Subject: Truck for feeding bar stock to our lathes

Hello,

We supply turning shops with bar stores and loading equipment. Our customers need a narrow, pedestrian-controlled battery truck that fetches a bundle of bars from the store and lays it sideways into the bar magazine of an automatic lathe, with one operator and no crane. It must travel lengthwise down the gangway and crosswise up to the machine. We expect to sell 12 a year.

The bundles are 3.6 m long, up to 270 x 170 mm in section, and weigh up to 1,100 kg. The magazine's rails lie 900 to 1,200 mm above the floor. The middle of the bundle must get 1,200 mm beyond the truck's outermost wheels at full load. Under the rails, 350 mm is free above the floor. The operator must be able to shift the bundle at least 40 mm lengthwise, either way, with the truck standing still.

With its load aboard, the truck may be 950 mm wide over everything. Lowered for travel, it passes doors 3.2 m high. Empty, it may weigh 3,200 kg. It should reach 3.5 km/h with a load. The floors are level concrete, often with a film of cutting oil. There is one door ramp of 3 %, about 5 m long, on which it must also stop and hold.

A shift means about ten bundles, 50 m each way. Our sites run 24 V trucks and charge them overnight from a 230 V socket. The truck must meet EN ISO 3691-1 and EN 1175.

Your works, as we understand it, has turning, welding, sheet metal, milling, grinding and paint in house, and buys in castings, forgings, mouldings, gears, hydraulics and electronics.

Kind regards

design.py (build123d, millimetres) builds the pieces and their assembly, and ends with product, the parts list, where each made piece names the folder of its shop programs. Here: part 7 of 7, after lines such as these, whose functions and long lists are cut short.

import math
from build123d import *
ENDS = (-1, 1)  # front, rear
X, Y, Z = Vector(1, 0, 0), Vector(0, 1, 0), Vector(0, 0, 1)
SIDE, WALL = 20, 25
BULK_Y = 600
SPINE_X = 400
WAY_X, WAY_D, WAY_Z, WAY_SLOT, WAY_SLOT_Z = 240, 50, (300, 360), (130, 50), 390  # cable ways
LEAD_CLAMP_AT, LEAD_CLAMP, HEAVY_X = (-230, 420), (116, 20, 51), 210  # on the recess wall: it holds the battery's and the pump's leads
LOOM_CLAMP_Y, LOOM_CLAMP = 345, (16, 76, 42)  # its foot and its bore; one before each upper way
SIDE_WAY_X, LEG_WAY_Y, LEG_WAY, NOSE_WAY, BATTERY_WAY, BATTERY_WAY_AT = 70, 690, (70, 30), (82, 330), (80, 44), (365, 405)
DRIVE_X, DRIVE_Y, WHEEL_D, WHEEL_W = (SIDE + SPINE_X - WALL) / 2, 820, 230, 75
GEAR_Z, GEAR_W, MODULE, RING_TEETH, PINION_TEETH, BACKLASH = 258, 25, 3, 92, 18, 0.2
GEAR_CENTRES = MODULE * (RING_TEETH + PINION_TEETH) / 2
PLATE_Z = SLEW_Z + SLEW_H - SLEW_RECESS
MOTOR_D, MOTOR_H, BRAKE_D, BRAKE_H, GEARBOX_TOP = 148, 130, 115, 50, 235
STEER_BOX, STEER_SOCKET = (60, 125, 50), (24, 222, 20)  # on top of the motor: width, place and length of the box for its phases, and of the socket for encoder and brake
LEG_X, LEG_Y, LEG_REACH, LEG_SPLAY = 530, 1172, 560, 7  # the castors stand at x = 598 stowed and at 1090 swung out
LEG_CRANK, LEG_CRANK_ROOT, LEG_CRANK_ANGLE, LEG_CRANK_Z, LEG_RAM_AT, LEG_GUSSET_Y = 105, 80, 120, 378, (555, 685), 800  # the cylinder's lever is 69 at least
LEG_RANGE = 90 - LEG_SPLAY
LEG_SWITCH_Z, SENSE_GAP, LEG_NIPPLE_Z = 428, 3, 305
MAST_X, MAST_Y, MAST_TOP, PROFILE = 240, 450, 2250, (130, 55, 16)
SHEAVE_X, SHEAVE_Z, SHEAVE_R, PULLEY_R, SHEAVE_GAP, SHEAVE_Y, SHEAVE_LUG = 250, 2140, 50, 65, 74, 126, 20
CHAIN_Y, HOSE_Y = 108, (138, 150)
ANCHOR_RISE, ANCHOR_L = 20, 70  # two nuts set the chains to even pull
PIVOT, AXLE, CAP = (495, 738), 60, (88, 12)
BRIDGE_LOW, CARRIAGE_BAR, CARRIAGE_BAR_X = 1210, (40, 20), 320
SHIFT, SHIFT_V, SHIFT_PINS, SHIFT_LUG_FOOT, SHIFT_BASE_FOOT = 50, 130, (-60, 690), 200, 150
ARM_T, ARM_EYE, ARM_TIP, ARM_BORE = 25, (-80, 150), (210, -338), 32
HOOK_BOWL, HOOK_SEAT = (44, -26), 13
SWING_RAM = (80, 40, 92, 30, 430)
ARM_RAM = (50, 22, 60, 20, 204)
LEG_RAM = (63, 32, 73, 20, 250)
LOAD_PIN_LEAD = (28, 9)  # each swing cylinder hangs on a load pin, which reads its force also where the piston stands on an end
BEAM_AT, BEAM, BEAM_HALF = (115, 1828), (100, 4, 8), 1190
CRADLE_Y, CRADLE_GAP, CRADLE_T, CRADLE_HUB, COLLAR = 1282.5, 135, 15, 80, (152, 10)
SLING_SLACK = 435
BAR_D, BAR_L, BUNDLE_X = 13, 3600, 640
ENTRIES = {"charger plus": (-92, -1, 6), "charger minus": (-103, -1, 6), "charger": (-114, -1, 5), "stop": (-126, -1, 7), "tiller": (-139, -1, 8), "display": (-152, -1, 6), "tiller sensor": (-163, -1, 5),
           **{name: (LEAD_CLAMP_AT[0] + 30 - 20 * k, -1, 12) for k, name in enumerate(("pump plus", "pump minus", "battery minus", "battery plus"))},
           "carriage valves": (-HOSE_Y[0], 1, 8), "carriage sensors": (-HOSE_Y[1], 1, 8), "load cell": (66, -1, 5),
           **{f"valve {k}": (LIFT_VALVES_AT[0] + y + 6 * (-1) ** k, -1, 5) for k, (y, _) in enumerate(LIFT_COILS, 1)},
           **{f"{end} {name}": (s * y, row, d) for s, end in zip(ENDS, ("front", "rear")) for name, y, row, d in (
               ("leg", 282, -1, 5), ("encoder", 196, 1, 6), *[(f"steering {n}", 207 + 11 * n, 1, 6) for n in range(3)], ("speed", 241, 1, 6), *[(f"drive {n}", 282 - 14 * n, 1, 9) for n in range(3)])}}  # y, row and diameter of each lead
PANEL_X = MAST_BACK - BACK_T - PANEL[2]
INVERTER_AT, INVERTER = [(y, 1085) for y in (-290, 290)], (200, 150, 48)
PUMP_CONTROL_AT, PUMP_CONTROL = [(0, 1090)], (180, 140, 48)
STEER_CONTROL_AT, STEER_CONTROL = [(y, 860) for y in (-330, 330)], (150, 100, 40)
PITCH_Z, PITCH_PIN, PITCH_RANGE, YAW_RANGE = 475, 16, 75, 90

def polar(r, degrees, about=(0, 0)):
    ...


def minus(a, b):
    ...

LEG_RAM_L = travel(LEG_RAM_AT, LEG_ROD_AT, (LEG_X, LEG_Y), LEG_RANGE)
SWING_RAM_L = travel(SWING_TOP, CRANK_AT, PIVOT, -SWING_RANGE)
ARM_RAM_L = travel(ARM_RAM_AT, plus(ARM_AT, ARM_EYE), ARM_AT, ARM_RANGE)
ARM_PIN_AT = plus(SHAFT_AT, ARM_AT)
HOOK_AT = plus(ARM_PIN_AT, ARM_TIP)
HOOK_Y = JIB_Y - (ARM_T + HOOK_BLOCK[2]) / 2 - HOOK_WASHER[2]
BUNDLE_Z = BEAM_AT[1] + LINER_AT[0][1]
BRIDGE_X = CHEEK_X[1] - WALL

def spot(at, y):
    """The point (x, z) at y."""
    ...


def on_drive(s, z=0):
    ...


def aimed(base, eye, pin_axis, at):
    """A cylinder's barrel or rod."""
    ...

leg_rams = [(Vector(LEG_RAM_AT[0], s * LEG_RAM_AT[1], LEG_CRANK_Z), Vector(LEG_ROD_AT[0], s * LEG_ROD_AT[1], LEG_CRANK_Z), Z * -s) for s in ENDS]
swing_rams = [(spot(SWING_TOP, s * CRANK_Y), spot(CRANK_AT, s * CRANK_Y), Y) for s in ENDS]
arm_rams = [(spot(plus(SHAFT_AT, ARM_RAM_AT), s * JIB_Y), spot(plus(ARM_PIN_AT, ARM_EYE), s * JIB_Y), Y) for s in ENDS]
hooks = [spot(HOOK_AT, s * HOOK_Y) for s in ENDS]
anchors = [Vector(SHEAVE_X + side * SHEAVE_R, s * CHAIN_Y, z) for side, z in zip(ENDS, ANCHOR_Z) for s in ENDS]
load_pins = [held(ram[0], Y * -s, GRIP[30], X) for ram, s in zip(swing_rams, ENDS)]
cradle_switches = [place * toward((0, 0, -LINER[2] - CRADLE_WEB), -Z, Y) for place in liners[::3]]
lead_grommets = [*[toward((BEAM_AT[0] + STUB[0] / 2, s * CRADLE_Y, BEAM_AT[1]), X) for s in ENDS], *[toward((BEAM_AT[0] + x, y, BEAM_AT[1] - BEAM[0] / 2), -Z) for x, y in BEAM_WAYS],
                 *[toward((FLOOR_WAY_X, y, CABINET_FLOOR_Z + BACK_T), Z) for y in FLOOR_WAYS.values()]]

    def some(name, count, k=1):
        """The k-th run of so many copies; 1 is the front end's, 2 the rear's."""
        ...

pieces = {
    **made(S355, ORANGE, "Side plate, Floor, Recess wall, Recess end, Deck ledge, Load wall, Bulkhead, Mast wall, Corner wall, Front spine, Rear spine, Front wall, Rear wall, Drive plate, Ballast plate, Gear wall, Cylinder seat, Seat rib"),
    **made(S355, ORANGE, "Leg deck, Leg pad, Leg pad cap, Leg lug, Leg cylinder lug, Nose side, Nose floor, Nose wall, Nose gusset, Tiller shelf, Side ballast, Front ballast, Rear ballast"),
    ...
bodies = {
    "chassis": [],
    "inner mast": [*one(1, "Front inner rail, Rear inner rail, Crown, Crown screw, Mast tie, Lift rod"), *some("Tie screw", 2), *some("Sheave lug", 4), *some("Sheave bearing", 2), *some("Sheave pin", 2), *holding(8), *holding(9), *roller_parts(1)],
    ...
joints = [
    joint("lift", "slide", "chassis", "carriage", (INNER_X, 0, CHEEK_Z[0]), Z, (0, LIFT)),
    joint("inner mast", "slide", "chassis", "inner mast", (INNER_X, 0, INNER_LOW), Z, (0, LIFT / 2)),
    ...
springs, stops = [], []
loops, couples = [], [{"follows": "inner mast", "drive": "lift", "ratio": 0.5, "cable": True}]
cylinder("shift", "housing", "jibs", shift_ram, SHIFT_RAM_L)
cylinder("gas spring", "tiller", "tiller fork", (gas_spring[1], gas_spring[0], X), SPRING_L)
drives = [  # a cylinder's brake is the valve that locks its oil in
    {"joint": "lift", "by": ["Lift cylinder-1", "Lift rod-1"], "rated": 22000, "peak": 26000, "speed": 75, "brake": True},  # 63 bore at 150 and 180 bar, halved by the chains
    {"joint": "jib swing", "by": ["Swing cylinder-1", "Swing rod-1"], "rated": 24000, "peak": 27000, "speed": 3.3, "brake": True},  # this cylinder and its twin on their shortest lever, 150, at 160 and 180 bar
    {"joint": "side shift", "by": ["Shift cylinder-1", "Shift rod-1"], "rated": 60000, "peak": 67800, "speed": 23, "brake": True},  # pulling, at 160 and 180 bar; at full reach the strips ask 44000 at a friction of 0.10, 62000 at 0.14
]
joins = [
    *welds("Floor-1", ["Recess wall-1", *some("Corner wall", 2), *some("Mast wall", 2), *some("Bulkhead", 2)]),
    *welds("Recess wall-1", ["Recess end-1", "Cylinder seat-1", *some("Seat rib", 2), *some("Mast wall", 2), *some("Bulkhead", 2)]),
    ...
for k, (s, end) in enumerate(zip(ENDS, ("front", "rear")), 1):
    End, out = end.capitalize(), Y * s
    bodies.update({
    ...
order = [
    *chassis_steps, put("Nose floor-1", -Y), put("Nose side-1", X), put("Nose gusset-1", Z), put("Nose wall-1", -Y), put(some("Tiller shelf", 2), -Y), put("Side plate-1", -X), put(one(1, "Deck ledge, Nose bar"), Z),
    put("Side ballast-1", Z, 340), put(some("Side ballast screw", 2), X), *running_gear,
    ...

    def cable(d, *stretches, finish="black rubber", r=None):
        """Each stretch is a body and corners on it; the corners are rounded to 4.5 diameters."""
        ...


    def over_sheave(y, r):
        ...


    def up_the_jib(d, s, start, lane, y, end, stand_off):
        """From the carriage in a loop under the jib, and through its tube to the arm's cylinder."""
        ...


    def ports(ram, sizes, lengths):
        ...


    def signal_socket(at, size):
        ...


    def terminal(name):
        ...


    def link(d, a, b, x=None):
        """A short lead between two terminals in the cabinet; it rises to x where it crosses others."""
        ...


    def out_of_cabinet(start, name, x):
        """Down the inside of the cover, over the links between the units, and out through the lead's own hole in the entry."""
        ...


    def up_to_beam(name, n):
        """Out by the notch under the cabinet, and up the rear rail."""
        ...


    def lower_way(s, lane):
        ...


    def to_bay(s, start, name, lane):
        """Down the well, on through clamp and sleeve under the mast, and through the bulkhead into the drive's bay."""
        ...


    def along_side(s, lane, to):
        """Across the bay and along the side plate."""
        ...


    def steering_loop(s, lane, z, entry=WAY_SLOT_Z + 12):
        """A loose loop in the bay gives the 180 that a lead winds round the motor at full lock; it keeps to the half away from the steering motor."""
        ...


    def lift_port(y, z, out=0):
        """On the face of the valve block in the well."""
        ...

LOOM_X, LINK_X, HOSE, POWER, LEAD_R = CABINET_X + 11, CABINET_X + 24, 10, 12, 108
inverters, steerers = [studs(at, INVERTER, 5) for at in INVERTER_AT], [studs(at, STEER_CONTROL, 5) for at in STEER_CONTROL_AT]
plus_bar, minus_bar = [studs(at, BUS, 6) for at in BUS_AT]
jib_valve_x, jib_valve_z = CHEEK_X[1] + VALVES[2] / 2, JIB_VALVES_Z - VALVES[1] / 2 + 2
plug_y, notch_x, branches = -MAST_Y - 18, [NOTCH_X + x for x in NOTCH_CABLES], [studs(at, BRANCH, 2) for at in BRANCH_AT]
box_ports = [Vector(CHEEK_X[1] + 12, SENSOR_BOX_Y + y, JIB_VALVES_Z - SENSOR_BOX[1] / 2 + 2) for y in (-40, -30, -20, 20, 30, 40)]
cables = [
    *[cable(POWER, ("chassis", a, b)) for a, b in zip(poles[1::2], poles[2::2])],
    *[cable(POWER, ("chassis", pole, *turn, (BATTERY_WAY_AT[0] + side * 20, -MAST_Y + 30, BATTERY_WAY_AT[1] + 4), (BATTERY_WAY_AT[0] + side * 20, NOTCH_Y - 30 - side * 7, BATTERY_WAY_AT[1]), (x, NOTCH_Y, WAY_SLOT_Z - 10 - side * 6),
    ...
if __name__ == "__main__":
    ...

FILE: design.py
    for k, (s, end) in enumerate(zip(ENDS, ("front", "rear"))):
        phases, (minus_stud, plus_stud) = inverters[k][::-s][:3], inverters[k][::-s][3:]
        steer_phases, (steer_minus, steer_plus) = steerers[k][::-s][:3], steerers[k][::-s][3:]
        steer_leads = [(stud, f"steering {n}", STEER_BOX, 13 * n - 13, 14 - 7 * n) for n, stud in enumerate(steer_phases)] + [(signal_socket(STEER_CONTROL_AT[k], STEER_CONTROL), "encoder", STEER_SOCKET, 0, -7)]
        pin_lead, sensed = (load_pins[k] * Pos(0, -LOAD_PIN_LEAD[0], LOAD_PIN_LEAD[1])).position, cradle_switches[k].position + Vector(-13, 0, -10)
        beam_way = lead_grommets[2 + k].position
        motor, saddles = on_drive(s, GEAR_Z + MOTOR_H + 10).position, [hooks[k] + Vector(side * HOOK_BOWL[0], 0, HOOK_BOWL[1] - HOOK_SEAT + 9) for side in ENDS]
        sleeves = [saddle + Vector(x, 0, -115) for saddle, x in zip(saddles, (-26, 38))]
        arm_switch = (aimed(*arm_rams[k], arm_rams[k][0]) * Pos(0, 0, 95)).position + Vector(polar(ARM_RAM[2] / 2, 135))
        cables += [
            cable(14, ("chassis", anchors[k] + Z * (40 + ANCHOR_RISE)), over_sheave(s * CHAIN_Y, SHEAVE_R), ("carriage", anchors[2 + k] + Z * (40 + ANCHOR_RISE)), finish="blackened steel", r=SHEAVE_R),
            *[cable(18, (f"{end} hook", sleeve, saddle - Y * 22 - Z * 34, saddle - Y * 22, saddle + Y * 22, saddle + Y * 22 - Z * 34, sleeve), finish="#2f6ea6 plastic", r=20) for saddle, sleeve in zip(saddles, sleeves)],  # round sling, 1000 kg: its eyes, in their sleeves
            cable(16, (f"{end} hook", sleeves[0], *[spot((BUNDLE_X + x, BUNDLE_Z + z), s * HOOK_Y) for x, z in ((-135, 150), (-142, -SLING_SLACK - 8), (185, -SLING_SLACK - 8), (185, 80))], sleeves[1]), finish="#5b3f8c plastic", r=130),
            *[cable(9, ("chassis", *to_bay(s, stud, f"{end} drive {n}", (10 * n - 10, 12)), *steering_loop(s, 10 * n - 10, motor.Z + 10 * n + 2)),
                    (f"{end} drive", motor + Vector(22 * n - 22, -s * LEAD_R, 10 * n + 2), motor + Vector(22 * n - 22, -s * 70, 0))) for n, stud in enumerate(phases)],
            cable(6, ("chassis", *to_bay(s, signal_socket(INVERTER_AT[k], INVERTER), f"{end} speed", (-14, 3)), *steering_loop(s, -14, motor.Z + 32, WAY_SLOT_Z + 3)),
                  (f"{end} drive", motor + Vector(-10, -s * LEAD_R, 32), motor + Vector(-10, -s * BRAKE_D / 2, 30))),
            *[cable(6, ("chassis", *to_bay(s, start, f"{end} {name}", (lane, 3)), *along_side(s, (lane, 3), y), (DRIVE_X - box[0] / 2 - 25, s * y, PLATE_Z + WALL + 91), (DRIVE_X - box[0] / 2, s * y, PLATE_Z + WALL + 91)))
              for start, name, box, aside, lane in steer_leads for y in [DRIVE_Y + GEAR_CENTRES + box[1] + aside]],
            link(POWER, plus_bar[5 * k], plus_stud), link(POWER, minus_bar[5 * k], minus_stud),
            link(6, plus_bar[5 * k], branches[k][1 - k], LINK_X - 9), link(6, branches[k][k], steer_plus, LINK_X), link(6, minus_bar[5 * k], steer_minus, LINK_X - 9),
            cable(5, ("chassis", signal_socket(INVERTER_AT[k], INVERTER), (PANEL_X - 16, s * 290, 975), (PANEL_X - 16, s * 235, 1000), (PANEL_X - 16, s * 40, 1000), signal_socket(PUMP_CONTROL_AT[0], PUMP_CONTROL) + Y * s * 10)),
            cable(5, ("chassis", *[signal_socket(STEER_CONTROL_AT[k], STEER_CONTROL) + Vector(0, -s * y, z) for y, z in ((0, 0), (0, -25), (65, -25), (90, 85))], terminal(f"{end} steering"))),
            cable(5, ("chassis", *up_to_beam(f"{end} cradle", 2 * k), beam_way - Z * 60, beam_way + Z * 25, (BEAM_AT[0], s * CRADLE_Y, BEAM_AT[1]), (BEAM_AT[0] + 90, s * CRADLE_Y, BEAM_AT[1]),
                      (sensed.X - 200, sensed.Y, BEAM_AT[1] - 40), sensed - X * 150, sensed)),
            cable(5, ("chassis", *out_of_cabinet(terminal(f"{end} leg"), f"{end} leg", HEAVY_X - 14), (HEAVY_X - 14, ENTRIES[f"{end} leg"][0], WAY_Z[0] + 26), (HEAVY_X - 8, s * (MAST_Y - 80), WAY_Z[0] + 24), *lower_way(s, (-16, -2)),
                      (WAY_X + 20, s * (BULK_Y - 55), WAY_Z[0] - 15), (WAY_X + 52, s * (BULK_Y - 25), LEG_CRANK_Z - 30), (WAY_X + 52, s * (BULK_Y - 20), LEG_CRANK_Z + 14), (WAY_X + 52, s * (LEG_WAY_Y + 22), LEG_CRANK_Z + 14),
                      (SPINE_X + 14, s * (LEG_WAY_Y + 22), LEG_CRANK_Z), (SPINE_X + 14, s * (LEG_GUSSET_Y + 30), LEG_CRANK_Z), (SPINE_X + 14, s * (LEG_GUSSET_Y + 130), LEG_SWITCH_Z), (SPINE_X + 14, s * (LEG_Y - 16), LEG_SWITCH_Z))),
            cable(5, ("carriage", box_ports[1 + 2 * k], *[(x, y, BRIDGE_LOW - 14 - 8 * k) for x, y in ((box_ports[0].X, box_ports[1 + 2 * k].Y), (BRIDGE_X + 15, s * 140 - 80), (BRIDGE_X - 4, pin_lead.Y))],
                      (BRIDGE_X - 4, pin_lead.Y, pin_lead.Z), pin_lead)),
            up_the_jib(4, s, [box_ports[2 + 2 * k], box_ports[2 + 2 * k] - Z * 90, (jib_valve_x + 8, s * 60, BRIDGE_LOW - 45)], 14, 14, arm_switch, 26),
        ]
        for side, leg_port, swing_port, arm_port in zip(ENDS, ports(leg_rams[k], LEG_RAM, LEG_RAM_L), ports(swing_rams[k], SWING_RAM, SWING_RAM_L), ports(arm_rams[k], ARM_RAM, ARM_RAM_L)):
            port, out, aside, low, way = lift_port(s * 24 + side * 8, -2), 54 + s * 12 - s * side * 6, side * 6, swing_port.Z - 140 + side * 40, s * (LEG_WAY_Y - 8 + side * 8)
            lane = -s * aside
            cables += [
                cable(HOSE, ("chassis", port, port + X * out, (port.X + out, s * (LOOM_CLAMP_Y - 70), WAY_Z[0] + 40), (WAY_X + 30 + lane, s * (MAST_Y - 80), WAY_Z[0] + 28), *lower_way(s, (lane, -9)),
                             (WAY_X + 32 + lane, s * (BULK_Y - 25), LEG_CRANK_Z), (WAY_X + 32 + lane, way, LEG_CRANK_Z), (leg_port.X - side * 6, way, LEG_CRANK_Z)), (f"{end} leg barrel", leg_port), r=32),
                cable(HOSE, ("carriage", (jib_valve_x, s * (75 + side * 8), jib_valve_z), (jib_valve_x, s * (75 + side * 8), low)),
                      (f"{end} swing barrel", (swing_port.X, swing_port.Y - s * 70, low), swing_port - Y * s * 70, swing_port)),
                up_the_jib(HOSE, s, [(jib_valve_x, s * (40 + side * 8), jib_valve_z)], aside, aside, arm_port, 12 + side * 12),
            ]

    def work(lift, swing=0, arms=0):
        hook = (Vector(minus(ARM_PIN_AT, PIVOT)) + Vector(ARM_TIP).rotate(Axis.Z, arms)).rotate(Axis.Z, -swing) + Vector(minus(PIVOT, HOOK_AT))
        middle = BUNDLE_Z + 90
        turn = math.asin(round(hook.X, 3) / middle)
        return {"lift": lift, "jib swing": swing, **{f"{end} {name}": angle for end in ("front", "rear") for name, angle in (("arm", arms), ("hook", arms - swing))},
                "bundle.turn": math.degrees(turn), "bundle.slide": lift - SLING_SLACK + round(hook.Y, 3) + middle * (1 - math.cos(turn))}

    product = {
        "name": "Bar stock handling truck", "yearly": 12, "pieces": pieces, "bodies": bodies, "joins": joins, "joints": joints, "loops": loops, "couples": couples, "drives": drives, "springs": springs, "cables": cables, "order": order,
        "stops": stops + [{"joint": "tiller yaw", "at": s * YAW_RANGE, "between": ["Stop pin-1", "Nose top-1"]} for s in ENDS] + [{"joint": "tiller pitch", "at": at, "between": ["Column cheek-1", "Swivel plate-1"]} for at in (0, PITCH_RANGE)],
        "rolls": {"along": [0, 1, 0], "wheels": [[f"{end} {kind}", f"{name}-{k}"] for kind, name in (("wheel", "Drive wheel"), ("castor wheels", "Castor wheels")) for k, end in enumerate(("front", "rear"), 1)]},
        # A truck for level floors. With the carriage down it stands on 8.5 degrees, empty or laden; empty and fully raised on 6.
        # With 1100 kg at full reach on its spread legs, the righting moment is 1.5 times the tipping one, and 1.3 times with the jibs bolted long
        "tools": [{"on": f"Hook block-{k}", "at": list(hook + Z * (HOOK_BOWL[1] - HOOK_SEAT)), "payload_kg": 550} for k, hook in enumerate(hooks, 1)],
        "carries": [{"on": some("Load hook", 4), "newtons": 10800}],
        "show": [
            {"move": {"tiller pitch": 45, "tiller yaw": 15, "roll": -700}, "seconds": 1.2},
            {"move": {"tiller pitch": 0, "tiller yaw": 0, "front steering": 90, "rear steering": 90, "front leg": LEG_RANGE, "rear leg": LEG_RANGE}, "seconds": 1.2},
            {"move": work(SLING_SLACK), "seconds": 0.7},
            {"move": work(1000), "seconds": 0.8},
            {"move": work(1000, 35, 20), "seconds": 1.5},
            {"move": {"side shift": SHIFT}, "seconds": 0.4},
            {"move": work(540, 35, 20), "seconds": 0.9},
        ],
        "spec": {"grams": 2800000, "volts": 24},
    }
